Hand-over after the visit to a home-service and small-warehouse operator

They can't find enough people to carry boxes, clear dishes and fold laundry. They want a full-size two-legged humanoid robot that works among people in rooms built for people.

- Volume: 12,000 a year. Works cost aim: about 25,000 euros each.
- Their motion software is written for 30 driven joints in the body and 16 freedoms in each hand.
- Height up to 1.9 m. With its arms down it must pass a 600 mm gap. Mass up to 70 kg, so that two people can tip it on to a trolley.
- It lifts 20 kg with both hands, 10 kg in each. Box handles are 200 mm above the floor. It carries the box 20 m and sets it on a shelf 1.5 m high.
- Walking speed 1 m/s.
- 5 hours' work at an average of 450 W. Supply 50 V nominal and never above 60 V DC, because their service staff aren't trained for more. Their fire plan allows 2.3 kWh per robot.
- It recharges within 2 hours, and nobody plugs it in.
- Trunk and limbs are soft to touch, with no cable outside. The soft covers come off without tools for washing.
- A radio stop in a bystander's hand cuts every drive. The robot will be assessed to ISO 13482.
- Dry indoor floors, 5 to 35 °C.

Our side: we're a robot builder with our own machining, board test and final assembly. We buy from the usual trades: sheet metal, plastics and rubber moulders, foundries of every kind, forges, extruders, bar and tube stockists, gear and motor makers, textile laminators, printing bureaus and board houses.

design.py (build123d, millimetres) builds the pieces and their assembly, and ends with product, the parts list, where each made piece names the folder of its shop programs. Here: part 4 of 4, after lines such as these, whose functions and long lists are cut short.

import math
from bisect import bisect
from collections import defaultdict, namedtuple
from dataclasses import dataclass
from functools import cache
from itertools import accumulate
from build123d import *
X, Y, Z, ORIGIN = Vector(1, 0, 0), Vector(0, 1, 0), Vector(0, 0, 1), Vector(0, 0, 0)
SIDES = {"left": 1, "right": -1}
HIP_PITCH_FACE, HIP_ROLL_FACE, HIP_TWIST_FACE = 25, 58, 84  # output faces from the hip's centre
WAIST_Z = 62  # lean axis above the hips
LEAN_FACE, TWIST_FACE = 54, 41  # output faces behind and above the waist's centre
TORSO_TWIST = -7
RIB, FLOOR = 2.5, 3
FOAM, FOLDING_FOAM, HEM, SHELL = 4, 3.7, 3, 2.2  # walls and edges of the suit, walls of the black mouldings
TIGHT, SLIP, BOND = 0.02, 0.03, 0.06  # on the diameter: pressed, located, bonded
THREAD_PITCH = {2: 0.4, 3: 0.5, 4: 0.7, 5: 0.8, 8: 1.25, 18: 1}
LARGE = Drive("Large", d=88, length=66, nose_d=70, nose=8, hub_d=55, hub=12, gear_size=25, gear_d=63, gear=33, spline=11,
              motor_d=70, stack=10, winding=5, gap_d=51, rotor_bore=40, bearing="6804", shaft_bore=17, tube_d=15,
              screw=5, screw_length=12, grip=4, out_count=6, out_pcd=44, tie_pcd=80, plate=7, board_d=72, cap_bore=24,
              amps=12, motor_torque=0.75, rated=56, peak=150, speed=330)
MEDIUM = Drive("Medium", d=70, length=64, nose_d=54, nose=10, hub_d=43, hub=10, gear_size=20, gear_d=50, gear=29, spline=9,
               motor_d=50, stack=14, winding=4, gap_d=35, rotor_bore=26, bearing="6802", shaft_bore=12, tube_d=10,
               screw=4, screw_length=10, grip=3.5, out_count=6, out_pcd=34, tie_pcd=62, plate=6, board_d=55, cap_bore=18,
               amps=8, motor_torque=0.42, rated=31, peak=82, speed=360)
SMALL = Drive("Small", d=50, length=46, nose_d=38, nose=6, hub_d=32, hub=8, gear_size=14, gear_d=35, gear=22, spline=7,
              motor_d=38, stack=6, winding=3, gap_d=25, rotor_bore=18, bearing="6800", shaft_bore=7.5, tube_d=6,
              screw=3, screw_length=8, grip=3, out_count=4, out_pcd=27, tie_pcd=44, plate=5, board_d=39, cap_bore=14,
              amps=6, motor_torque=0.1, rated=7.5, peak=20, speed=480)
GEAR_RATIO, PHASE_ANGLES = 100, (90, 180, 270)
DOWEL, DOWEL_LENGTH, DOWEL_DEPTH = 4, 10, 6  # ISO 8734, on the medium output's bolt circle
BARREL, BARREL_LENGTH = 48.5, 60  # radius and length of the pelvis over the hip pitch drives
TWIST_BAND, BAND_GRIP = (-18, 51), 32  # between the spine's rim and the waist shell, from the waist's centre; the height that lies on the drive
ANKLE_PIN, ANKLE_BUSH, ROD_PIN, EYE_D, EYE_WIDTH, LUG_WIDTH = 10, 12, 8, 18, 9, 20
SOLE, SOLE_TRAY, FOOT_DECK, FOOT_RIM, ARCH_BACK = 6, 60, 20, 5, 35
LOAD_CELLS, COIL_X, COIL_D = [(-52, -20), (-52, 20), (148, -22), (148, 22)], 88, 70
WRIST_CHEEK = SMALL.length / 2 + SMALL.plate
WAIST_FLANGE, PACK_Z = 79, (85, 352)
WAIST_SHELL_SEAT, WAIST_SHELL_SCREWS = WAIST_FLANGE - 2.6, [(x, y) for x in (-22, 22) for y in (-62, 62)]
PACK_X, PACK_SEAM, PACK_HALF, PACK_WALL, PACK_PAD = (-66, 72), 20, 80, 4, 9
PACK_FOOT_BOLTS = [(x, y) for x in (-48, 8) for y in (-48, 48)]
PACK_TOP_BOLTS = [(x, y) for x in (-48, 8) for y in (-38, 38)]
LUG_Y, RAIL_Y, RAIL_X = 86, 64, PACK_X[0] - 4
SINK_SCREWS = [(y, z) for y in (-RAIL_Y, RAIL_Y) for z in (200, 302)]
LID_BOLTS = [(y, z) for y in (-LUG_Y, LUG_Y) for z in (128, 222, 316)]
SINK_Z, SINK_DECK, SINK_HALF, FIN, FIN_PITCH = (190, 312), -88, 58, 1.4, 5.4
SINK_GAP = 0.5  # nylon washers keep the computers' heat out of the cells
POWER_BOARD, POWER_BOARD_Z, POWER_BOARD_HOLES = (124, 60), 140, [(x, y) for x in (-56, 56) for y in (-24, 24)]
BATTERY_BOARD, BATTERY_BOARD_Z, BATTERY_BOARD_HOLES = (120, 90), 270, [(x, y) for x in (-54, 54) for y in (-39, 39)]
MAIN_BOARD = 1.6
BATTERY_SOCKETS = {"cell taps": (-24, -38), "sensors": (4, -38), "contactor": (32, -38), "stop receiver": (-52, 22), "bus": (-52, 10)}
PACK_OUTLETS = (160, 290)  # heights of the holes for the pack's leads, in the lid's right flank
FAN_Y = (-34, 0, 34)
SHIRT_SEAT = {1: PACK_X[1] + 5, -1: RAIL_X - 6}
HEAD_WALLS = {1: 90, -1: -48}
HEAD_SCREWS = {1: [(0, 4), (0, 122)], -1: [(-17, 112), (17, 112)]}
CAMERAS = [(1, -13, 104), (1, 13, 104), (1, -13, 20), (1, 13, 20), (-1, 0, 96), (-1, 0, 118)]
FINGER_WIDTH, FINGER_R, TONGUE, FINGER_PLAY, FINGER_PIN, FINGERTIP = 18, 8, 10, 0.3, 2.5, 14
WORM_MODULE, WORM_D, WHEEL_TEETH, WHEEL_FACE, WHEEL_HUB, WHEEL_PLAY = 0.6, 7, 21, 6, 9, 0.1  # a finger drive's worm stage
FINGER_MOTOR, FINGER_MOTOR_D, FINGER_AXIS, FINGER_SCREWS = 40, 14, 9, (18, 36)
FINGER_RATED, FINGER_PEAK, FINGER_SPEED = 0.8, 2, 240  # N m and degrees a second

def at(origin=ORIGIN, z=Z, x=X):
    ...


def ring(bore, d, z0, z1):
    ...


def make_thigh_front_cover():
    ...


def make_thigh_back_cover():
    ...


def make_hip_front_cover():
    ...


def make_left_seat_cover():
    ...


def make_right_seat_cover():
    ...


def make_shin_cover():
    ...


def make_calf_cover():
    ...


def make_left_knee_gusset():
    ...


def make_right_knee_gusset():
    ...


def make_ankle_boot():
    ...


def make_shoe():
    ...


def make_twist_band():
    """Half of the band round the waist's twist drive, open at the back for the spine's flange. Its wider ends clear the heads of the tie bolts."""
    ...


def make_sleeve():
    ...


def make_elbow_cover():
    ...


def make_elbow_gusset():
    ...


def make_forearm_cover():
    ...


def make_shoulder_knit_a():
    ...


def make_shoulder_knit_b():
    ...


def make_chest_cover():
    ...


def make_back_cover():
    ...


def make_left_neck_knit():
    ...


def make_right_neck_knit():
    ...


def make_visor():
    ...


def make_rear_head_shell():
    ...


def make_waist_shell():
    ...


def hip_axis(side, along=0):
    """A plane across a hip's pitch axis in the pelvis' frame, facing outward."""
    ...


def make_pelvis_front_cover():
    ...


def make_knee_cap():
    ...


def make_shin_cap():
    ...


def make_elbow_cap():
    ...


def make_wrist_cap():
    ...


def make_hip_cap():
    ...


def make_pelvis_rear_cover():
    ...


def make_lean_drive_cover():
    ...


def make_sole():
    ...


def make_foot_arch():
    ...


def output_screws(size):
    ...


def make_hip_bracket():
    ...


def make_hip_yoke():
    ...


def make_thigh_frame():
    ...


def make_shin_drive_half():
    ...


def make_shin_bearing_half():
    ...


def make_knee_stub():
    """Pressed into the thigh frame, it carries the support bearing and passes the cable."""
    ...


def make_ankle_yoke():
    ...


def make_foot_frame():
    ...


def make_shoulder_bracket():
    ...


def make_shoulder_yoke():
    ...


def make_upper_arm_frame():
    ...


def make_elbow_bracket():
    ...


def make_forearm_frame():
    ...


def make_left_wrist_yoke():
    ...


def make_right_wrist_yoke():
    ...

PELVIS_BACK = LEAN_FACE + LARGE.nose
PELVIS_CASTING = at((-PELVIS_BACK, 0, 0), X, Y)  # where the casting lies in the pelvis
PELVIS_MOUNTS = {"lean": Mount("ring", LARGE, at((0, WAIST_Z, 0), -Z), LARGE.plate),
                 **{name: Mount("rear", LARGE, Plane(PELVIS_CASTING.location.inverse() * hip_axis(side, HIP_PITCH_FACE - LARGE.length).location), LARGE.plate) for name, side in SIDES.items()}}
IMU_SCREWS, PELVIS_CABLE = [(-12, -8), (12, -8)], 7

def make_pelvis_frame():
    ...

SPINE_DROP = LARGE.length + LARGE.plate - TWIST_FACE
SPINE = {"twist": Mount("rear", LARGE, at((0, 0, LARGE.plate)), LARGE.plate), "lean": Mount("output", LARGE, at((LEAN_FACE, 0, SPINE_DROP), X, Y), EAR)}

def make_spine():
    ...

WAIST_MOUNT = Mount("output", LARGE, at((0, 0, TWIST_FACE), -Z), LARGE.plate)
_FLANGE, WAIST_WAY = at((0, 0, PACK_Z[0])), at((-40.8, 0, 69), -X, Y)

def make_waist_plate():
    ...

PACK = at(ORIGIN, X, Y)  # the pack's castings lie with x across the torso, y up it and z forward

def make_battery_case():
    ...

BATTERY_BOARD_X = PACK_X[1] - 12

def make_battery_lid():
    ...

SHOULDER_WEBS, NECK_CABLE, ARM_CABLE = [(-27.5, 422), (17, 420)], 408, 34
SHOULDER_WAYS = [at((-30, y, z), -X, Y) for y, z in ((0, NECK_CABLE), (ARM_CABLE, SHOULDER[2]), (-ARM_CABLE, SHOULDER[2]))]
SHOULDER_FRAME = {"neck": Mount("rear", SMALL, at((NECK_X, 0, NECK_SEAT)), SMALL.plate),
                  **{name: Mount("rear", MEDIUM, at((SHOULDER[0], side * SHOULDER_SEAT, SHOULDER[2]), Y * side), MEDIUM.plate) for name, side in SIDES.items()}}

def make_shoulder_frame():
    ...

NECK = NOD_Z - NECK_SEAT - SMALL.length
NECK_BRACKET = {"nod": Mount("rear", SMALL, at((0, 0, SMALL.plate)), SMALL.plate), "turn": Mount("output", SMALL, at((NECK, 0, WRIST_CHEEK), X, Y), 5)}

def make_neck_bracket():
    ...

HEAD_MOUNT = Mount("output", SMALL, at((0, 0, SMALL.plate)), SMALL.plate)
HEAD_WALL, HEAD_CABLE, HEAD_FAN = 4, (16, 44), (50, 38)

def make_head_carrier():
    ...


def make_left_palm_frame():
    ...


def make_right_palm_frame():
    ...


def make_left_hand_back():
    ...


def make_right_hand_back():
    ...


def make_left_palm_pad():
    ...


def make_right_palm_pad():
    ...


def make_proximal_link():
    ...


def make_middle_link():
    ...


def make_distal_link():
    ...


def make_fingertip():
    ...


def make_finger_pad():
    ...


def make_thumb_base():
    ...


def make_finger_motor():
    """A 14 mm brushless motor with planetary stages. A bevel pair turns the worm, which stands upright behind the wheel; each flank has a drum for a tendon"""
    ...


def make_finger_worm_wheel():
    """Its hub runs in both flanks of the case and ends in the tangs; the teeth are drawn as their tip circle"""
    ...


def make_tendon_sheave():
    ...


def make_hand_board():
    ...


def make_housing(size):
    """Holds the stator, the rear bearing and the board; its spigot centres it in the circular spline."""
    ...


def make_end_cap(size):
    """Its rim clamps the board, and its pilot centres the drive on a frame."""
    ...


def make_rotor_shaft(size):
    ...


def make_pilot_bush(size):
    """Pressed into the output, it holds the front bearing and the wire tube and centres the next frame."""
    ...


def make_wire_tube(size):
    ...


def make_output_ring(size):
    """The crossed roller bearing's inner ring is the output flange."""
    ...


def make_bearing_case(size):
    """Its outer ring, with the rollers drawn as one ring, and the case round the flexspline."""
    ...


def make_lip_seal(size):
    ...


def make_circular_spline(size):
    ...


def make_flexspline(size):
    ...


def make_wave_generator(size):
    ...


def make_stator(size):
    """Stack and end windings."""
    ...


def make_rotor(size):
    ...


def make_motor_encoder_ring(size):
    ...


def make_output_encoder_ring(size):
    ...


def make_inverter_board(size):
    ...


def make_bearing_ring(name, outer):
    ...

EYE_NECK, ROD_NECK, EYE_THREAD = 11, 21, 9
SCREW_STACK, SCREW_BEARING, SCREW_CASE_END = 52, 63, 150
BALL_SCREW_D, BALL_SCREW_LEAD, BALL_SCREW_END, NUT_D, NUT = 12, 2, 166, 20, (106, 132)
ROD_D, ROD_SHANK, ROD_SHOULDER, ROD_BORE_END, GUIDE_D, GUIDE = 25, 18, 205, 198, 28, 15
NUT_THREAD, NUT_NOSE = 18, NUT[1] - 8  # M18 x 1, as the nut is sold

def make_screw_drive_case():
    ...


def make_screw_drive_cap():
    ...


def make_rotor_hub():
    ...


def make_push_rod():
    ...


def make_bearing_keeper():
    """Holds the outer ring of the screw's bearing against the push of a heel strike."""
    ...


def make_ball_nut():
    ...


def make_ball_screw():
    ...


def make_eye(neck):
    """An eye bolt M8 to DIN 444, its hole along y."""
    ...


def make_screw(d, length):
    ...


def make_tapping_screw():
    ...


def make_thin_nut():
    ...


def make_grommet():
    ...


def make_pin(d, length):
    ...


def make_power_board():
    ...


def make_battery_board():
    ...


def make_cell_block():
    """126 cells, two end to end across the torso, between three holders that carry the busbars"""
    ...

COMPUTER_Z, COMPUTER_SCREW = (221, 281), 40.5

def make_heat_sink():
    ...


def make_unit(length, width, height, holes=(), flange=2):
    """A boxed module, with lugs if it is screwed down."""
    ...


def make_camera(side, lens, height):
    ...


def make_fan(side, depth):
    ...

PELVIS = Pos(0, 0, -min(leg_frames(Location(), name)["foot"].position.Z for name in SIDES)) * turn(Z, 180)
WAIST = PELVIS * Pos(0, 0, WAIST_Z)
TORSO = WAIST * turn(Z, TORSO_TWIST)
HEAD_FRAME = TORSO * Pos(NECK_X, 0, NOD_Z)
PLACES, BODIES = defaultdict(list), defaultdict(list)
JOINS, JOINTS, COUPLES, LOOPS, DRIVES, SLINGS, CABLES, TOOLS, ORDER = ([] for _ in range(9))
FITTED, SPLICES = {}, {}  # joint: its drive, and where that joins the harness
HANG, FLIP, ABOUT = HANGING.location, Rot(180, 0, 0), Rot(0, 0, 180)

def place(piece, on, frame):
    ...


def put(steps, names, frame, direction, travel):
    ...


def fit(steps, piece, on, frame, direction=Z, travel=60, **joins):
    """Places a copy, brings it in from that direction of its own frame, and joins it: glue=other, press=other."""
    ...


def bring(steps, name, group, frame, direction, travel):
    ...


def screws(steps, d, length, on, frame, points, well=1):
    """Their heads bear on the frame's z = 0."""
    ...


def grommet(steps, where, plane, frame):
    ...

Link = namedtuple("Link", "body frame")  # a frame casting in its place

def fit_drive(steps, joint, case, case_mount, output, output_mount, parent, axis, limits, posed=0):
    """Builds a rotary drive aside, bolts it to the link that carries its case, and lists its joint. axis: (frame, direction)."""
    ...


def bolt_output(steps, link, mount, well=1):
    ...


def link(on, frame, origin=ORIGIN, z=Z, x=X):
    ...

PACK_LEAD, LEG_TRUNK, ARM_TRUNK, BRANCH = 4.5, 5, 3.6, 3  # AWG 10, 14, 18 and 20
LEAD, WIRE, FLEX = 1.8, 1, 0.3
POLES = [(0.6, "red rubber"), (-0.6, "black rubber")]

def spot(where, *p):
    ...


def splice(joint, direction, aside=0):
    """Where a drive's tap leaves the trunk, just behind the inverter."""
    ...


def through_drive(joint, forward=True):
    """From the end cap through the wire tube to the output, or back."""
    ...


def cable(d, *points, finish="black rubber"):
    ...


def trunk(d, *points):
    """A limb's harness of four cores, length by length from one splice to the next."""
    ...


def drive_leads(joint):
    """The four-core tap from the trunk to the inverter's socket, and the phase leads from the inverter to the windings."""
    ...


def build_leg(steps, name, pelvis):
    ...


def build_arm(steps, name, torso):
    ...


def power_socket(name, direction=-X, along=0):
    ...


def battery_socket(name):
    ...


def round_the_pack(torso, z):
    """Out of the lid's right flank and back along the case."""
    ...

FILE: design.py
def wire_torso(torso):
    cells, (low, high), fuse = PACK_X[1] - 17, PACK_OUTLETS, PACK_X[1] - RIB - 5
    cable(PACK_LEAD, spot(torso, cells, 14, 126, X), spot(torso, fuse, 14, 126, X), finish="red rubber")
    cable(PACK_LEAD, spot(torso, 74, -14, 133, Z), spot(torso, 74, -14, 138, Z), finish="red rubber")
    for start, z, pole, finish in ((spot(torso, 62, -20, low + 2.5, -Y), low + 2.5, 7.2, "red rubber"), (spot(torso, cells, -36, 126, (1, 0, 1)), low - 2.5, 0, "black rubber")):
        cable(PACK_LEAD, start, *round_the_pack(torso, z), spot(torso, -70, -83, z, (-1, 0.4, 0)), spot(torso, -92, -50 - pole, z, Y), power_socket("pack", X, pole), finish=finish)
    for name in ("cell taps", "sensors"):
        y = BATTERY_SOCKETS[name][0]
        cable(LEAD, battery_socket(name), spot(torso, 65, y, 224, -Z), spot(torso, cells, y, 200, -X))
    cable(LEAD, battery_socket("contactor"), spot(torso, 65, 30, 224, -Z), spot(torso, 65, 10, 172, -Z))
    cable(LEAD, battery_socket("stop receiver"), *round_the_pack(torso, high + 2), spot(torso, -46, -85, 340, Z), spot(torso, -46, -60, 366, Y), spot(torso, -46, -28, 366, Y))
    cable(LEAD, battery_socket("bus"), *round_the_pack(torso, high - 2), spot(torso, -55, -85, 210, -Z), spot(torso, -78, -76, 172, (-1, 1, -1)), power_socket("pack bus", X))
    cable(ARM_TRUNK, power_socket("computers"), spot(torso, -101, 16, 182, Z), spot(torso, -98, 16, COMPUTER_Z[0] - 22.5, Z))
    cable(ARM_TRUNK, spot(torso, -95, 16, COMPUTER_Z[0] + 22.5, Z), spot(torso, -95, 16, COMPUTER_Z[1] - 22.5, Z))
    for k, y in enumerate(FAN_Y, 1):
        for dy, finish in POLES:
            cable(WIRE, power_socket(f"fan {k}", along=-dy), spot(torso, PACK_X[0] - 16, y + dy, SINK_Z[0] - 10, Z), finish=finish)
    up_the_sink = lambda y: [spot(torso, -91, y, 176, Z), spot(torso, -91, y, SINK_Z[1] + 2, Z)]
    cable(LEAD, power_socket("radio"), *up_the_sink(55), spot(torso, -61, 15, PACK_Z[1] + 9, X))
    cable(LEAD, power_socket("speaker"), *up_the_sink(52), spot(torso, -60, 60, PACK_Z[1] + 4, X), spot(torso, 20, 60, PACK_Z[1] + 5, X), spot(torso, 45, 30, PACK_Z[1] + 14, -Y))


def spine_run(name):
    """A leg's trunk from the power board down through both waist drives into the pelvis."""
    torso, pelvis, y = Link("torso", TORSO), Link("pelvis", PELVIS), SIDES[name] * 2.5
    spine, level = Link("spine", WAIST), TWIST_FACE - LARGE.length
    return [power_socket(f"{name} leg"), spot(torso, -86, 6 * y, 86, -Z), spot(torso, -44, y, 69, X), spot(torso, -18, y, 68, X), spot(torso, 0, y, TWIST_FACE, -Z),
            splice("torso twist", -Z, y), spot(spine, 0, y, level + 4, -Z), spot(spine, -16, y, level - 11, -X), spot(spine, -36, y, level - 12, -X), spot(spine, 6 - LEAN_FACE, y, level - 2, Z), spot(spine, 6 - LEAN_FACE, y, -14, Z),
            spot(spine, -LEAN_FACE - 8, y, 0, -X),
            splice("torso lean", -Z, y), spot(pelvis, -LEAN_FACE - LARGE.length - 4.5, y, WAIST_Z - 16, -Z), spot(pelvis, -LEAN_FACE - LARGE.length - 3.5, y, WAIST_Z - 38, -Z),
            spot(pelvis, -100, y, PELVIS_CABLE, X), spot(pelvis, -50, y, PELVIS_CABLE, X)]


def build_battery():
    steps, frame = [], TORSO * PACK.location
    case = fit(steps, "Battery case", "torso", frame)
    fit(steps, "Cell block", "torso", TORSO * Pos(PACK_X[0] + PACK_WALL, 0, sum(PACK_Z) / 2), X, 100, glue=case)
    inside = []
    lid = fit(inside, "Battery lid", "torso", frame)
    for z in PACK_OUTLETS:
        grommet(inside, Link("torso", frame), at((0.7 - PACK_HALF, z, BATTERY_BOARD_X), -X, Y), lid)
    card = frame * Pos(0, BATTERY_BOARD_Z, BATTERY_BOARD_X - MAIN_BOARD)
    fit(inside, "Battery board", "torso", card, -Z, 50)
    screws(inside, 3, 6, "torso", card * FLIP, BATTERY_BOARD_HOLES)
    blister = frame * Pos(0, 0, PACK_X[1] + 11 - RIB)
    fit(inside, "Contactor", "torso", blister * Pos(0, 155) * FLIP, Z, 70, glue=lid)
    fit(inside, "Main fuse", "torso", blister * Pos(0, 124) * FLIP, Z, 70, glue=lid)
    bring(steps, "battery lid", inside, frame, Z, 50)
    screws(steps, 4, 10, "torso", frame * Pos(0, 0, PACK_SEAM + 4), LID_BOLTS)
    return steps, lid


def build_head(steps, torso):
    neck, head = link("neck", HEAD_FRAME, -Y * WRIST_CHEEK, Y, -Z), link("head", HEAD_FRAME, Y * WRIST_CHEEK, -Y, X)
    fit_drive(steps, "neck turn", torso, SHOULDER_FRAME["neck"], neck, NECK_BRACKET["turn"], torso, (TORSO, Z), (-80, 80))
    fit(steps, "Neck bracket", *neck, -X, 20)
    bolt_output(steps, neck, NECK_BRACKET["turn"])
    fit_drive(steps, "head nod", neck, NECK_BRACKET["nod"], head, HEAD_MOUNT, neck, (TORSO, Y), (-35, 35))
    carrier = fit(steps, "Head carrier", *head, -Z, 70)
    bolt_output(steps, head, HEAD_MOUNT)
    grommet(steps, head, at(HEAD_CABLE, -Z), carrier)
    wall = {side: HEAD_FRAME * at(X * x, X * side, Y * side).location for side, x in HEAD_WALLS.items()}
    for side, y, z in CAMERAS:
        fit(steps, "Camera", "head", wall[side] * Pos(y, z), Z, 20, glue=carrier)
        cable(WIRE, spot(Link("head", wall[side]), y, z, 0, -Z), spot(head, 42 + 20 * side, 80 + y / 2, FLOOR + 8, -Z))
    fit(steps, "Face display", "head", wall[1] * Pos(0, 62), Z, 20, glue=carrier)
    cable(WIRE, spot(Link("head", wall[1]), 0, 62, 0, -Z), spot(head, 56, 76, FLOOR + 8, -Z))
    fit(steps, "Camera hub", "head", head.frame * Pos(42, 93, FLOOR), Z, 60, glue=carrier)
    fit(steps, "Fan", "head", head.frame * Pos(*HEAD_FAN, FLOOR), Z, 60, glue=carrier)
    for dx, finish in POLES:
        cable(WIRE, spot(head, 50 + dx, 53, FLOOR + 6, Y), spot(head, 50 + dx, 68, FLOOR + 6, Y), finish=finish)
    visor = fit(steps, "Visor", "head", HEAD_FRAME, X, 120)
    behind = wall[1] * Pos(0, 0, -HEAD_WALL) * FLIP
    put(steps, [place("Tapping screw", "head", behind * Pos(y, -z)) for y, z in HEAD_SCREWS[1]], behind, Z, 14)
    fit(steps, "Rear head shell", "head", HEAD_FRAME, -X, 90)
    screws(steps, 3, 6, "head", wall[-1] * Pos(0, 0, SHELL), HEAD_SCREWS[-1], 24)
    run = [spot(torso, -92, 0, 360, (0.5, 0, 1)), spot(torso, -34, 0, NECK_CABLE, X), spot(torso, -12, 0, NECK_CABLE, X), *through_drive("neck turn"),
           spot(neck, NECK - 10, 0, WRIST_CHEEK, -X), spot(neck, 37, 0, 3, (-1, 0, -1)), spot(neck, 14, 0, -4, -X), *through_drive("head nod"), spot(head, 6, 14, -4, (0.4, 1, 0)),
           spot(head, *HEAD_CABLE, 2, (0, 1, 1)), spot(head, 20, 68, FLOOR + 5, Y)]
    trunk(BRANCH, power_socket("head"), spot(torso, -104.5, 0, 186, Z), spot(torso, -104.5, 0, 304, Z), *run)
    cable(WIRE, spot(torso, SINK_DECK - 8, 8, COMPUTER_Z[1] + 22.5, Z), *run)  # the cameras' coaxial line
    return visor


def build_robot():
    steps, torso = [], Link("torso", TORSO)
    pelvis, spine = Link("pelvis", PELVIS * PELVIS_CASTING.location), link("spine", WAIST, -Z * SPINE_DROP, Z, -X)
    frame = fit(steps, "Pelvis frame", *pelvis)
    grommet(steps, pelvis, at((0, PELVIS_CABLE), -Z), frame)
    imu = pelvis.frame * FLIP * Pos(0, -IMU_SCREWS[0][1])
    fit(steps, "Inertial unit", "pelvis", imu, Z, 20)
    screws(steps, 3, 8, "pelvis", imu * Pos(0, 0, 2), [(x, 0) for x, _ in IMU_SCREWS])
    fit_drive(steps, "torso lean", pelvis, PELVIS_MOUNTS["lean"], spine, SPINE["lean"], pelvis, (WAIST, X), (-25, 25))
    fit(steps, "Lean drive cover", "pelvis", WAIST * at(-X * (PELVIS_BACK + 1), -X, Z).location, Z, 80, press=steps[-1]["put"])
    fit(steps, "Spine", *spine, -X, 20)
    bolt_output(steps, spine, SPINE["lean"])
    fit_drive(steps, "torso twist", spine, SPINE["twist"], torso, WAIST_MOUNT, spine, (TORSO, Z), (-90, 90), TORSO_TWIST)
    fit(steps, "Waist shell", *torso, Z, 30)
    grommet(steps, torso, WAIST_WAY, fit(steps, "Waist plate", *torso, Z, 80))
    bolt_output(steps, torso, WAIST_MOUNT)
    screws(steps, 3, 8, "torso", TORSO * Pos(0, 0, WAIST_SHELL_SEAT) * FLIP, WAIST_SHELL_SCREWS, 26)
    pack, lid = build_battery()
    bring(steps, "battery", pack, TORSO, Z, 60)
    screws(steps, 5, 12, "torso", TORSO * Pos(0, 0, WAIST_FLANGE) * FLIP, PACK_FOOT_BOLTS, 28)
    held = [f"Large housing-{len(PLACES['Large housing'])}"]  # the twist drive's
    for half in (Location(), FLIP):
        held.append(fit(steps, "Twist band", "spine", WAIST * Pos(0, 0, sum(TWIST_BAND) / 2) * half, Y, 60, glue=held))
    deck = fit(steps, "Shoulder frame", *torso, Z, 30)
    screws(steps, 5, 12, "torso", TORSO * Pos(0, 0, PACK_Z[1] + 5), PACK_TOP_BOLTS)
    for plane in SHOULDER_WAYS:
        grommet(steps, torso, plane, deck)
    for piece, x, y in (("Speaker", 45, 0), ("Radio", -46, 15), ("Stop receiver", -46, -15)):
        fit(steps, piece, "torso", TORSO * Pos(x, y, PACK_Z[1] + 5), Z, 100, glue=deck)
    rear = lambda x, z=0: TORSO * at((x, 0, z), -X, -Y).location
    put(steps, [place("Nylon washer", "torso", rear(RAIL_X + SINK_GAP) * Pos(hole)) for hole in SINK_SCREWS], TORSO, -X, 5)
    sink = fit(steps, "Heat sink", *torso, -X, 30)
    screws(steps, 3, 12, "torso", rear(SHIRT_SEAT[-1]), SINK_SCREWS)
    for z in COMPUTER_Z:
        fit(steps, "Computer module", "torso", rear(SINK_DECK, z), Z, 20)
        screws(steps, 3, 5, "torso", rear(SINK_DECK - 2, z), [(-COMPUTER_SCREW, 0), (COMPUTER_SCREW, 0)])
    for y in FAN_Y:
        fit(steps, "Fan", "torso", TORSO * Pos(PACK_X[0] - 16, y, SINK_Z[0] - 10), -Z, 20, glue=sink)
    fit(steps, "Power board", "torso", rear(PACK_X[0] - 5, POWER_BOARD_Z), Z, 8)
    screws(steps, 3, 6, "torso", rear(PACK_X[0] - 5 - MAIN_BOARD, POWER_BOARD_Z), POWER_BOARD_HOLES)
    visor = build_head(steps, torso)
    front = fit(steps, "Pelvis front cover", "pelvis", PELVIS, X, 60, press=frame)
    for side in SIDES.values():
        barrel = hip_axis(side, HIP_PITCH_FACE - 1 - BARREL_LENGTH / 2)
        fit(steps, "Pelvis rear cover", "pelvis", PELVIS * at(barrel.origin, -X, barrel.z_dir).location, Z, 60, glue=front)
    for dress in [*(build_leg(steps, name, pelvis) for name in SIDES), *(build_arm(steps, name, torso) for name in SIDES)]:
        dress(steps)
    chest = fit(steps, "Chest cover", *torso, X, 130, press=lid)
    fit(steps, "Back cover", *torso, -X, 130, press=sink)
    for name, side in SIDES.items():
        SLINGS.append([fit(steps, f"{name.title()} neck knit", *torso, Y * side, 80, glue=[chest, visor]), "torso", "head"])
    wire_torso(torso)
    cable(WIRE, spot(Link("pelvis", imu), 0, 0, 8, Z), spot(Link("pelvis", PELVIS), -85, 2.5, PELVIS_CABLE, Z))
    for joint in FITTED:
        drive_leads(joint)
    ORDER.extend(steps)


def both(**angles):
    return {f"{name} {joint.replace('_', ' ')}": angle for name in SIDES for joint, angle in angles.items()}


def stance(bend):
    return both(hip_pitch=bend, hip_roll=bend / 8, leg_twist=0, knee=2 * bend, ankle_pitch=-bend, ankle_roll=0)


def grip(angle):
    return both(index_1=angle, middle_1=angle, ring_1=angle, little_1=angle, thumb_turn=angle / 3 - 16, thumb_1=angle / 4 - 12)


def in_tree_order(joints, root="pelvis"):
    return [j for joint in joints if joint["on"] == root for j in (joint, *in_tree_order(joints, joint["moves"]))]


# ================================================================ the pieces
KNIT, BLACK = "#b4b7c0 fabric", "#17181c plastic"
# Its maker builds the worm head to these sizes: a hardened and ground worm of one start, greased for life
FINGER_DRIVE = f"brushless gear motor {FINGER_MOTOR_D} mm, planetary, bevel and worm (module {WORM_MODULE}) 750 to 1, {FINGER_RATED} N m at {FINGER_SPEED / 6:g} rpm, {FINGER_PEAK} N m peak, 12 V 12 W, with encoder and driver"


def made(material, finish, *names):
    return {name: {"folder": name.lower().replace(" ", "_"), "material": material, "finish": finish} for name in names}


def thread(d, start, end, male=False):
    return {"male": male, "d": d, "pitch": THREAD_PITCH[d], "from": list(start), "to": list(end)}


def unit(name, material, finish, grams, *threads):
    return {"bought": name, "material": material, "finish": finish, "grams": grams, **({"threads": list(threads)} if threads else {})}


def drive_pieces(size, alloy, reducer_grams, stator_grams, rotor_grams):
    name = size.name
    # The reducer is a stock gear set of that size, which its maker builds to order into a case and bearing of these sizes
    reducer = f"strain wave reducer, flat hollow unit {size.gear_size} with crossed roller bearing, {GEAR_RATIO} to 1, {size.peak} N m peak"
    motor = f"frameless torque motor {size.motor_d} x {size.stack}, bore {size.rotor_bore}, {size.motor_torque} N m, 48 V"
    tapped = [thread(size.screw, (x, y, 0), (x, y, 1 - size.hub)) for x, y in output_screws(size)]
    return {**made(alloy, "black paint", f"{name} housing"),
            **made("aluminium A380", "black paint", f"{name} end cap"),
            **made("aluminium 7075-T6", "aluminium", f"{name} rotor shaft", f"{name} pilot bush"),
            **made("stainless steel 304", "stainless steel", f"{name} wire tube"),
            **made("FR4", "green", f"{name} inverter board"),
            f"{name} stator": unit(motor, "laminated silicon steel", "copper", stator_grams),
            f"{name} rotor": unit(motor, "steel ring with neodymium magnets", "nickel", rotor_grams),
            f"{name} motor encoder ring": unit(f"magnet ring for an off-axis encoder, bore {size.rotor_bore}", "ferrite", "dark grey plastic", size.rotor_bore / 16),
            f"{name} output encoder ring": unit(f"magnet ring for an off-axis encoder, bore {size.tube_d}", "ferrite", "dark grey plastic", size.tube_d / 8),
            f"{name} circular spline": unit(reducer, "cast iron", "blackened steel", round(0.25 * reducer_grams)),
            f"{name} crossed roller outer ring": unit(reducer, "bearing steel", "blackened steel", round(0.38 * reducer_grams)),
            f"{name} crossed roller inner ring": unit(reducer, "bearing steel", "blackened steel", round(0.15 * reducer_grams), *tapped),
            f"{name} flexspline": unit(reducer, "alloy steel", "bright steel", round(0.06 * reducer_grams)),
            f"{name} wave generator": unit(reducer, "bearing steel", "bright steel", round(0.16 * reducer_grams)),
            f"{name} lip seal": unit(reducer, "rubber NBR", "black rubber", 1)}


# The foam covers are faced with knit, and the head's shells are tinted so that cameras and display work through them; each is listed as one material
PIECES = {
    **made("aluminium A380", "black paint", "Waist plate", "Left wrist yoke", "Right wrist yoke", "Thumb base", "Proximal link", "Middle link", "Distal link",
           "Battery lid"),
    **made("aluminium A356", "black paint", "Shin drive half", "Shin bearing half", "Battery case"),
    **made("aluminium A380", "aluminium", "Shoulder frame", "Head carrier"),
    **made("alloy steel 42CrMo4", "blackened steel", "Pelvis frame", "Spine", "Hip bracket", "Hip yoke", "Thigh frame", "Ankle yoke", "Foot frame", "Shoulder bracket",
           "Shoulder yoke", "Upper arm frame", "Elbow bracket", "Forearm frame", "Left palm frame", "Right palm frame", "Neck bracket"),
    **made("aluminium 7075-T6", "aluminium", "Knee stub", "Screw drive case", "Screw drive cap", "Bearing keeper", "Rotor hub", "Push rod"),
    **made("aluminium 6063-T6", "aluminium", "Heat sink"),
    **made("foam", KNIT, "Chest cover", "Back cover", "Left neck knit", "Right neck knit", "Shoulder knit A", "Shoulder knit B", "Sleeve", "Elbow cover", "Elbow gusset",
           "Forearm cover", "Hip front cover", "Left seat cover", "Right seat cover", "Thigh front cover", "Thigh back cover", "Left knee gusset", "Right knee gusset",
           "Shin cover", "Calf cover", "Shoe", "Twist band"),
    **made("PC", "#08090b plastic", "Visor", "Rear head shell"),
    **made("PC-ABS", BLACK, "Foot arch"),
    **made("TPU", BLACK, "Waist shell", "Pelvis rear cover", "Pelvis front cover", "Lean drive cover", "Hip cap", "Knee cap", "Shin cap", "Elbow cap", "Wrist cap"),
    **made("acetal (POM)", BLACK, "Tendon sheave"),
    **made("TPU", "black rubber", "Left hand back", "Right hand back", "Left palm pad", "Right palm pad"),
    **made("rubber NBR", "black rubber", "Sole", "Ankle boot", "Finger pad", "Fingertip"),
    **made("FR4", "green", "Power board", "Battery board", "Hand board"),
    **drive_pieces(LARGE, "aluminium A356", 850, 160, 52), **drive_pieces(MEDIUM, "aluminium A356", 470, 115, 40), **drive_pieces(SMALL, "aluminium A380", 190, 38, 9),
    **{f"Bearing {name} {part} ring": {"bought": f"BEARING {name}"} for name in ("6804", "6802", "6800") for part in ("outer", "inner")},
    **{f"Bearing 3200 {part} ring": unit("double-row angular contact ball bearing 3200, 10 x 30 x 14", "bearing steel", "bright steel", grams) for part, grams in (("outer", 35), ("inner", 15))},
    **{f"Screw M{d}x{length}": {"bought": f"ISO4762 M{d}x{length}", "finish": "blackened steel"}
       for d, length in [(2, 6), (3, 5), (3, 6), (3, 8), (3, 12), (3, 45), (4, 10), (4, 20), (4, 60), (5, 12), (5, 65)]},
    "Tapping screw": {"bought": "TAPPING 2.9x13"},
    "Thin nut M8": {"bought": "ISO4035 M8"},
    "Dowel pin 8x80": unit("hardened dowel pin 8 m6 x 80, steel, ISO 8734", "hardened steel, 60 HRC", "ground steel", 31.5),
    "Dowel pin 8x26": unit("hardened dowel pin 8 m6 x 26, steel, ISO 8734", "hardened steel, 60 HRC", "ground steel", 10.3),
    "Dowel pin 10x45": unit("hardened dowel pin 10 m6 x 45, steel, ISO 8734", "hardened steel, 60 HRC", "ground steel", 27.7),
    "Dowel pin 4x10": unit("hardened dowel pin 4 m6 x 10, steel, ISO 8734", "hardened steel, 60 HRC", "ground steel", 1),
    "Dowel pin 2.5x18": unit("hardened dowel pin 2.5 m6 x 18, steel, ISO 8734", "hardened steel, 60 HRC", "ground steel", 0.7),
    "Nylon washer": {"bought": "NYLON M3"},
    "Grommet": unit("push-in rubber grommet for a 12 mm hole, 6 mm long", "rubber", "black rubber", 0.4),
    "Long eye bolt": unit("eye bolt DIN 444 M8 x 30, 10.9", "steel", "zinc steel", 24, thread(8, (0, 0, ROD_NECK), (0, 0, ROD_NECK + EYE_THREAD), True)),
    "Eye bolt": unit("eye bolt DIN 444 M8 x 20, 10.9", "steel", "zinc steel", 18, thread(8, (0, 0, EYE_NECK), (0, 0, EYE_NECK + EYE_THREAD), True)),
    "Ball screw": unit("ball screw and nut 12 x 2, 4 kN", "bearing steel", "bright steel", 100, thread(8, (0, 0, SCREW_STACK - 11), (0, 0, SCREW_STACK - 18), True)),
    "Ball nut": unit("ball screw and nut 12 x 2, 4 kN", "bearing steel", "bright steel", 40, thread(NUT_THREAD, (0, 0, NUT_NOSE), (0, 0, NUT[1]), True)),
    "Guide bush": unit("wrapped composite bush 25 x 28 x 15", "steel", "bronze", 14),
    "Ankle bush": unit("wrapped composite bush 10 x 12 x 20", "steel", "bronze", 5),
    "Cell block": unit("lithium-ion cell block 14S9P of 126 cells 21700, 50 V 45 Ah 2.3 kWh, with busbars and thermistors", "steel", "#3f6fb5 plastic", 9200),
    "Contactor": unit("DC contactor 60 V 100 A, coil 12 V 2 W", "PBT", "black plastic", 95),
    "Main fuse": unit("fuse holder with bolt-down fuse 58 V 60 A", "PBT", "red plastic", 30),
    "Computer module": unit("GPU computer module with heat spreader, 36 to 60 V 40 W", "aluminium", "dark grey paint", 120),
    "Fan": unit("axial fan 30 x 30 x 10, 12 V 1 W, 7 m3/h", "PBT", "black plastic", 8),
    "Speaker": unit("boxed speaker and microphone module, 12 V 3 W", "ABS", "black plastic", 35),
    "Radio": unit("Wi-Fi and 60 GHz radio module, 12 V 3 W", "aluminium", "nickel", 15),
    "Stop receiver": unit("two-channel wireless emergency stop receiver, 12 V 1 W", "ABS", "yellow plastic", 18),
    "Inertial unit": unit("six-axis inertial unit with CAN, 60 V 0.5 W", "aluminium", "aluminium", 10),
    "Camera": unit("colour camera module with lens M12 x 0.5, 5 V 1 W", "ABS", "black plastic", 9),
    "Palm camera": unit("wide-angle camera module behind a sealed window, 3.3 V 0.3 W", "ABS", "black plastic", 3),
    "Face display": unit("OLED face display with status lights, 5 V 1.5 W", "glass", "black plastic", 35),
    "Camera hub": unit("six-channel camera hub with inertial unit and display output, 36 to 60 V 6 W", "aluminium", "green", 45),
    "Charging coil": unit("potted litz charging coil on ferrite with rectifier, 58 V 1 kW", "copper", "copper", 140),
    "Load cell": unit("button load cell 1 kN", "stainless steel", "steel", 6),
    "Finger motor": unit(FINGER_DRIVE, "steel", "blackened steel", 30, *[thread(2, (-x, 0, -FINGER_AXIS), (-x, 0, 4 - FINGER_AXIS)) for x in FINGER_SCREWS]),
    "Finger worm wheel": unit(FINGER_DRIVE, "bronze CuAl10", "bronze", 8),
    "Tactile sensor": unit("tactile sensor array, 0.03 to 30 N", "FR4", "green", 0.2),
}


def copies(piece, shape):
    return [frame * shape for frame in PLACES[piece]]


if __name__ == "__main__":
    build_robot()
    assembly = Compound(children=[
        *copies("Waist plate", make_waist_plate()),  # Waist plate
        *copies("Left wrist yoke", make_left_wrist_yoke()),  # Left wrist yoke
        *copies("Right wrist yoke", make_right_wrist_yoke()),  # Right wrist yoke
        *copies("Thumb base", make_thumb_base()),  # Thumb base
        *copies("Proximal link", make_proximal_link()),  # Proximal link
        *copies("Middle link", make_middle_link()),  # Middle link
        *copies("Distal link", make_distal_link()),  # Distal link
        *copies("Battery lid", make_battery_lid()),  # Battery lid
        *copies("Shin drive half", make_shin_drive_half()),  # Shin drive half
        *copies("Shin bearing half", make_shin_bearing_half()),  # Shin bearing half
        *copies("Battery case", make_battery_case()),  # Battery case
        *copies("Shoulder frame", make_shoulder_frame()),  # Shoulder frame
        *copies("Head carrier", make_head_carrier()),  # Head carrier
        *copies("Pelvis frame", make_pelvis_frame()),  # Pelvis frame
        *copies("Spine", make_spine()),  # Spine
        *copies("Hip bracket", make_hip_bracket()),  # Hip bracket
        *copies("Hip yoke", make_hip_yoke()),  # Hip yoke
        *copies("Thigh frame", make_thigh_frame()),  # Thigh frame
        *copies("Ankle yoke", make_ankle_yoke()),  # Ankle yoke
        *copies("Foot frame", make_foot_frame()),  # Foot frame
        *copies("Shoulder bracket", make_shoulder_bracket()),  # Shoulder bracket
        *copies("Shoulder yoke", make_shoulder_yoke()),  # Shoulder yoke
        *copies("Upper arm frame", make_upper_arm_frame()),  # Upper arm frame
        *copies("Elbow bracket", make_elbow_bracket()),  # Elbow bracket
        *copies("Forearm frame", make_forearm_frame()),  # Forearm frame
        *copies("Left palm frame", make_left_palm_frame()),  # Left palm frame
        *copies("Right palm frame", make_right_palm_frame()),  # Right palm frame
        *copies("Neck bracket", make_neck_bracket()),  # Neck bracket
        *copies("Knee stub", make_knee_stub()),  # Knee stub
        *copies("Screw drive case", make_screw_drive_case()),  # Screw drive case
        *copies("Screw drive cap", make_screw_drive_cap()),  # Screw drive cap
        *copies("Bearing keeper", make_bearing_keeper()),  # Bearing keeper
        *copies("Rotor hub", make_rotor_hub()),  # Rotor hub
        *copies("Push rod", make_push_rod()),  # Push rod
        *copies("Heat sink", make_heat_sink()),  # Heat sink
        *copies("Chest cover", make_chest_cover()),  # Chest cover
        *copies("Back cover", make_back_cover()),  # Back cover
        *copies("Left neck knit", make_left_neck_knit()),  # Left neck knit
        *copies("Right neck knit", make_right_neck_knit()),  # Right neck knit
        *copies("Shoulder knit A", make_shoulder_knit_a()),  # Shoulder knit A
        *copies("Shoulder knit B", make_shoulder_knit_b()),  # Shoulder knit B
        *copies("Sleeve", make_sleeve()),  # Sleeve
        *copies("Elbow cover", make_elbow_cover()),  # Elbow cover
        *copies("Elbow gusset", make_elbow_gusset()),  # Elbow gusset
        *copies("Forearm cover", make_forearm_cover()),  # Forearm cover
        *copies("Hip front cover", make_hip_front_cover()),  # Hip front cover
        *copies("Left seat cover", make_left_seat_cover()),  # Left seat cover
        *copies("Right seat cover", make_right_seat_cover()),  # Right seat cover
        *copies("Thigh front cover", make_thigh_front_cover()),  # Thigh front cover
        *copies("Thigh back cover", make_thigh_back_cover()),  # Thigh back cover
        *copies("Left knee gusset", make_left_knee_gusset()),  # Left knee gusset
        *copies("Right knee gusset", make_right_knee_gusset()),  # Right knee gusset
        *copies("Shin cover", make_shin_cover()),  # Shin cover
        *copies("Calf cover", make_calf_cover()),  # Calf cover
        *copies("Shoe", make_shoe()),  # Shoe
        *copies("Twist band", make_twist_band()),  # Twist band
        *copies("Visor", make_visor()),  # Visor
        *copies("Rear head shell", make_rear_head_shell()),  # Rear head shell
        *copies("Waist shell", make_waist_shell()),  # Waist shell
        *copies("Pelvis rear cover", make_pelvis_rear_cover()),  # Pelvis rear cover
        *copies("Foot arch", make_foot_arch()),  # Foot arch
        *copies("Pelvis front cover", make_pelvis_front_cover()),  # Pelvis front cover
        *copies("Lean drive cover", make_lean_drive_cover()),  # Lean drive cover
        *copies("Hip cap", make_hip_cap()),  # Hip cap
        *copies("Knee cap", make_knee_cap()),  # Knee cap
        *copies("Shin cap", make_shin_cap()),  # Shin cap
        *copies("Elbow cap", make_elbow_cap()),  # Elbow cap
        *copies("Wrist cap", make_wrist_cap()),  # Wrist cap
        *copies("Tendon sheave", make_tendon_sheave()),  # Tendon sheave
        *copies("Left hand back", make_left_hand_back()),  # Left hand back
        *copies("Right hand back", make_right_hand_back()),  # Right hand back
        *copies("Left palm pad", make_left_palm_pad()),  # Left palm pad
        *copies("Right palm pad", make_right_palm_pad()),  # Right palm pad
        *copies("Sole", make_sole()),  # Sole
        *copies("Ankle boot", make_ankle_boot()),  # Ankle boot
        *copies("Finger pad", make_finger_pad()),  # Finger pad
        *copies("Fingertip", make_fingertip()),  # Fingertip
        *copies("Power board", make_power_board()),  # Power board
        *copies("Battery board", make_battery_board()),  # Battery board
        *copies("Hand board", make_hand_board()),  # Hand board
        *copies("Large housing", make_housing(LARGE)),  # Large housing
        *copies("Large end cap", make_end_cap(LARGE)),  # Large end cap
        *copies("Large rotor shaft", make_rotor_shaft(LARGE)),  # Large rotor shaft
        *copies("Large pilot bush", make_pilot_bush(LARGE)),  # Large pilot bush
        *copies("Large wire tube", make_wire_tube(LARGE)),  # Large wire tube
        *copies("Large inverter board", make_inverter_board(LARGE)),  # Large inverter board
        *copies("Large stator", make_stator(LARGE)),  # Large stator
        *copies("Large rotor", make_rotor(LARGE)),  # Large rotor
        *copies("Large motor encoder ring", make_motor_encoder_ring(LARGE)),  # Large motor encoder ring
        *copies("Large output encoder ring", make_output_encoder_ring(LARGE)),  # Large output encoder ring
        *copies("Large circular spline", make_circular_spline(LARGE)),  # Large circular spline
        *copies("Large flexspline", make_flexspline(LARGE)),  # Large flexspline
        *copies("Large wave generator", make_wave_generator(LARGE)),  # Large wave generator
        *copies("Large lip seal", make_lip_seal(LARGE)),  # Large lip seal
        *copies("Large crossed roller outer ring", make_bearing_case(LARGE)),  # Large crossed roller outer ring
        *copies("Large crossed roller inner ring", make_output_ring(LARGE)),  # Large crossed roller inner ring
        *copies("Medium housing", make_housing(MEDIUM)),  # Medium housing
        *copies("Medium end cap", make_end_cap(MEDIUM)),  # Medium end cap
        *copies("Medium rotor shaft", make_rotor_shaft(MEDIUM)),  # Medium rotor shaft
        *copies("Medium pilot bush", make_pilot_bush(MEDIUM)),  # Medium pilot bush
        *copies("Medium wire tube", make_wire_tube(MEDIUM)),  # Medium wire tube
        *copies("Medium inverter board", make_inverter_board(MEDIUM)),  # Medium inverter board
        *copies("Medium stator", make_stator(MEDIUM)),  # Medium stator
        *copies("Medium rotor", make_rotor(MEDIUM)),  # Medium rotor
        *copies("Medium motor encoder ring", make_motor_encoder_ring(MEDIUM)),  # Medium motor encoder ring
        *copies("Medium output encoder ring", make_output_encoder_ring(MEDIUM)),  # Medium output encoder ring
        *copies("Medium circular spline", make_circular_spline(MEDIUM)),  # Medium circular spline
        *copies("Medium flexspline", make_flexspline(MEDIUM)),  # Medium flexspline
        *copies("Medium wave generator", make_wave_generator(MEDIUM)),  # Medium wave generator
        *copies("Medium lip seal", make_lip_seal(MEDIUM)),  # Medium lip seal
        *copies("Medium crossed roller outer ring", make_bearing_case(MEDIUM)),  # Medium crossed roller outer ring
        *copies("Medium crossed roller inner ring", make_output_ring(MEDIUM)),  # Medium crossed roller inner ring
        *copies("Small housing", make_housing(SMALL)),  # Small housing
        *copies("Small end cap", make_end_cap(SMALL)),  # Small end cap
        *copies("Small rotor shaft", make_rotor_shaft(SMALL)),  # Small rotor shaft
        *copies("Small pilot bush", make_pilot_bush(SMALL)),  # Small pilot bush
        *copies("Small wire tube", make_wire_tube(SMALL)),  # Small wire tube
        *copies("Small inverter board", make_inverter_board(SMALL)),  # Small inverter board
        *copies("Small stator", make_stator(SMALL)),  # Small stator
        *copies("Small rotor", make_rotor(SMALL)),  # Small rotor
        *copies("Small motor encoder ring", make_motor_encoder_ring(SMALL)),  # Small motor encoder ring
        *copies("Small output encoder ring", make_output_encoder_ring(SMALL)),  # Small output encoder ring
        *copies("Small circular spline", make_circular_spline(SMALL)),  # Small circular spline
        *copies("Small flexspline", make_flexspline(SMALL)),  # Small flexspline
        *copies("Small wave generator", make_wave_generator(SMALL)),  # Small wave generator
        *copies("Small lip seal", make_lip_seal(SMALL)),  # Small lip seal
        *copies("Small crossed roller outer ring", make_bearing_case(SMALL)),  # Small crossed roller outer ring
        *copies("Small crossed roller inner ring", make_output_ring(SMALL)),  # Small crossed roller inner ring
        *copies("Bearing 6804 outer ring", make_bearing_ring("6804", True)),  # Bearing 6804 outer ring
        *copies("Bearing 6804 inner ring", make_bearing_ring("6804", False)),  # Bearing 6804 inner ring
        *copies("Bearing 6802 outer ring", make_bearing_ring("6802", True)),  # Bearing 6802 outer ring
        *copies("Bearing 6802 inner ring", make_bearing_ring("6802", False)),  # Bearing 6802 inner ring
        *copies("Bearing 6800 outer ring", make_bearing_ring("6800", True)),  # Bearing 6800 outer ring
        *copies("Bearing 6800 inner ring", make_bearing_ring("6800", False)),  # Bearing 6800 inner ring
        *copies("Bearing 3200 outer ring", make_bearing_ring("3200", True)),  # Bearing 3200 outer ring
        *copies("Bearing 3200 inner ring", make_bearing_ring("3200", False)),  # Bearing 3200 inner ring
        *copies("Screw M2x6", make_screw(2, 6)),  # Screw M2x6
        *copies("Screw M3x5", make_screw(3, 5)),  # Screw M3x5
        *copies("Screw M3x6", make_screw(3, 6)),  # Screw M3x6
        *copies("Screw M3x8", make_screw(3, 8)),  # Screw M3x8
        *copies("Screw M3x12", make_screw(3, 12)),  # Screw M3x12
        *copies("Screw M3x45", make_screw(3, 45)),  # Screw M3x45
        *copies("Screw M4x10", make_screw(4, 10)),  # Screw M4x10
        *copies("Screw M4x20", make_screw(4, 20)),  # Screw M4x20
        *copies("Screw M4x60", make_screw(4, 60)),  # Screw M4x60
        *copies("Screw M5x12", make_screw(5, 12)),  # Screw M5x12
        *copies("Screw M5x65", make_screw(5, 65)),  # Screw M5x65
        *copies("Tapping screw", make_tapping_screw()),  # Tapping screw
        *copies("Thin nut M8", make_thin_nut()),  # Thin nut M8
        *copies("Dowel pin 8x80", make_pin(ROD_PIN, 80)),  # Dowel pin 8x80
        *copies("Dowel pin 8x26", make_pin(ROD_PIN, 26)),  # Dowel pin 8x26
        *copies("Dowel pin 10x45", make_pin(ANKLE_PIN, 45)),  # Dowel pin 10x45
        *copies("Dowel pin 4x10", make_pin(DOWEL, DOWEL_LENGTH)),  # Dowel pin 4x10
        *copies("Dowel pin 2.5x18", make_pin(FINGER_PIN, FINGER_WIDTH)),  # Dowel pin 2.5x18
        *copies("Nylon washer", ring(3.2, 7, 0, SINK_GAP)),  # Nylon washer
        *copies("Grommet", make_grommet()),  # Grommet
        *copies("Long eye bolt", make_eye(ROD_NECK)),  # Long eye bolt
        *copies("Eye bolt", make_eye(EYE_NECK)),  # Eye bolt
        *copies("Ball screw", make_ball_screw()),  # Ball screw
        *copies("Ball nut", make_ball_nut()),  # Ball nut
        *copies("Guide bush", ring(ROD_D, GUIDE_D + TIGHT, SCREW_CASE_END - GUIDE, SCREW_CASE_END)),  # Guide bush
        *copies("Ankle bush", ring(ANKLE_PIN + BOND, ANKLE_BUSH + TIGHT, -LUG_WIDTH / 2, LUG_WIDTH / 2)),  # Ankle bush
        *copies("Cell block", make_cell_block()),  # Cell block

        *copies("Contactor", make_unit(40, 34, 23)),  # Contactor
        *copies("Main fuse", make_unit(48, 18, 16)),  # Main fuse
        *copies("Computer module", make_unit(70, 45, 14, [(COMPUTER_SCREW, 0), (-COMPUTER_SCREW, 0)])),  # Computer module
        *copies("Fan", make_fan(30, 10)),  # Fan
        *copies("Speaker", make_unit(26, 60, 16)),  # Speaker
        *copies("Radio", make_unit(30, 26, 8)),  # Radio
        *copies("Stop receiver", make_unit(30, 26, 12)),  # Stop receiver
        *copies("Inertial unit", make_unit(15, 14, 8, [(x, 0) for x, _ in IMU_SCREWS])),  # Inertial unit
        *copies("Camera", make_camera(16, 12, 14)),  # Camera
        *copies("Palm camera", make_camera(9, 8, 21)),  # Palm camera
        *copies("Face display", make_unit(56, 62, 5)),  # Face display
        *copies("Camera hub", make_unit(60, 50, 8)),  # Camera hub
        *copies("Charging coil", ring(16, COIL_D, 0, FOOT_DECK - FLOOR - SOLE - 0.5)),  # Charging coil
        *copies("Load cell", make_camera(12, 6, FOOT_DECK - FLOOR - SOLE)),  # Load cell
        *copies("Finger motor", make_finger_motor()),  # Finger motor
        *copies("Finger worm wheel", make_finger_worm_wheel()),  # Finger worm wheel
        *copies("Tactile sensor", make_unit(7, 7, 1.5)),  # Tactile sensor
    ])
    product = {
        "name": "Figure 03 humanoid robot",
        "yearly": 12000,
        "pieces": PIECES,
        "bodies": dict(BODIES),
        # A foam cover's "glue" is a hook-and-loop hem, so that the suit comes off by hand; the tape, which also closes the slits of the ankle boots, is not drawn
        # Cameras, fans, modules, fuse holder, contactor and pelvis rear covers sit on acrylic foam tape, and an inverter on its gap filler; listed as "glue"
        # Screws and threads have a locking patch, and the bearings' light "press" seats retaining compound; neither is drawn
        "joins": JOINS,
        # In the outer part of their ranges (ankle roll: from 14 degrees) ankle, knee and elbow press the foam of shoe, thigh and sleeve aside; it is drawn unpressed
        # The controller allows a shoulder's, hip's, wrist's or thumb's whole range only in poses where trunk, other limbs and palm are out of the way; listed as fixed ranges
        "joints": in_tree_order(JOINTS),
        "loops": LOOPS,
        # Each tendon is crimped to its links under tension; the crimps are not drawn
        "couples": COUPLES,
        # A finger's "brake" is its self-locking worm
        "drives": DRIVES,
        "tools": TOOLS,
        "slings": SLINGS,
        "balances": True,
        # Rails
        #   50 V pack (42 to 58): cell block, 60 A fuse, contactor, keyed XT60 on the power board; 9 A on average, 60 A for a few seconds.
        #   50 V trunks, each with a CAN pair, from the power board's fuses: legs 30 A, arms 15 A, head 5 A; computers 5 A.
        #   12 V: power board 3.5 A (three fans, speaker, radio); each hand board 3.5 A (six finger drives of 1 A at most; five close or squeeze at a time, three at rated torque and full speed);
        #         battery board 0.6 A (contactor, precharge relay, stop receiver); each inverter 0.6 A (gates). 3.3 V: on each board.
        # Drivers, inputs and their cables
        #   Body motors: each has its own inverter (large 12 A, medium 8 A, small and ankle screw 6 A), three phase leads and a tap on the trunk in its bore.
        #   Leg trunks: both waist drives, the inertial unit, hip, knee and ankle; they also bring the charging coils' current up and read the load cells.
        #   Arm trunks: shoulder, elbow, wrist and hand board. Head trunk: both neck drives and the camera hub, which runs six cameras, the display and a fan.
        #   Encoders: two sensors on each inverter read the magnet rings on rotor and output; the ankle screw has the rotor's only, and is zeroed on a level floor.
        #     The fingers' encoders and drivers are inside their motors.
        #   Fingertips: flex leads to the hand board, which also reads the palm camera. Cell taps, shunt and thermistors: two leads to the battery board.
        #   Brakes: none; the fingers' worms hold by themselves, and an inverter brakes by shorting its motor.
        #   Stop: the receiver's contact lies in series with the contactor's coil, so the remote's button cuts the pack off; on the mat, a receiver there cuts the charging coils' supply.
        "cables": CABLES,
        "order": ORDER,
        "show": [
            {"move": {"head nod": 20, **stance(20), **both(shoulder_pitch=30, shoulder_roll=6, elbow=40, wrist_pitch=-15), **grip(0)}, "seconds": 1.3},
            {"move": {**stance(20), **both(arm_twist=-12, wrist_yaw=15), **grip(48)}, "seconds": 0.7},
            {"move": {"head nod": 0, **stance(0), **both(elbow=70, forearm_twist=25, wrist_pitch=0)}, "seconds": 1.1},
            {"move": {"torso twist": 35, "torso lean": 4, "neck turn": 25, **both(shoulder_pitch=55, elbow=45)}, "seconds": 1.1},
            {"move": {**both(arm_twist=0, wrist_yaw=0, forearm_twist=0), **grip(0)}, "seconds": 0.6},
            {"move": {"torso twist": 0, "torso lean": 0, "neck turn": -15, **stance(0), "left hip pitch": 40, "left hip roll": 6, "left leg twist": -6, "left knee": 62, "left ankle pitch": 12, "left ankle roll": 5,
                      "left shoulder pitch": -10, "right shoulder pitch": 28, **both(elbow=15)}, "seconds": 1.1},
            {"move": {"neck turn": 0, **stance(0), **both(shoulder_pitch=0, shoulder_roll=0, elbow=0)}, "seconds": 0.9},
        ],
        "spec": {"size": [None, None, 1700], "grams": 60000, "volts": 50, "watts": 450, "run_hours": 5},
    }
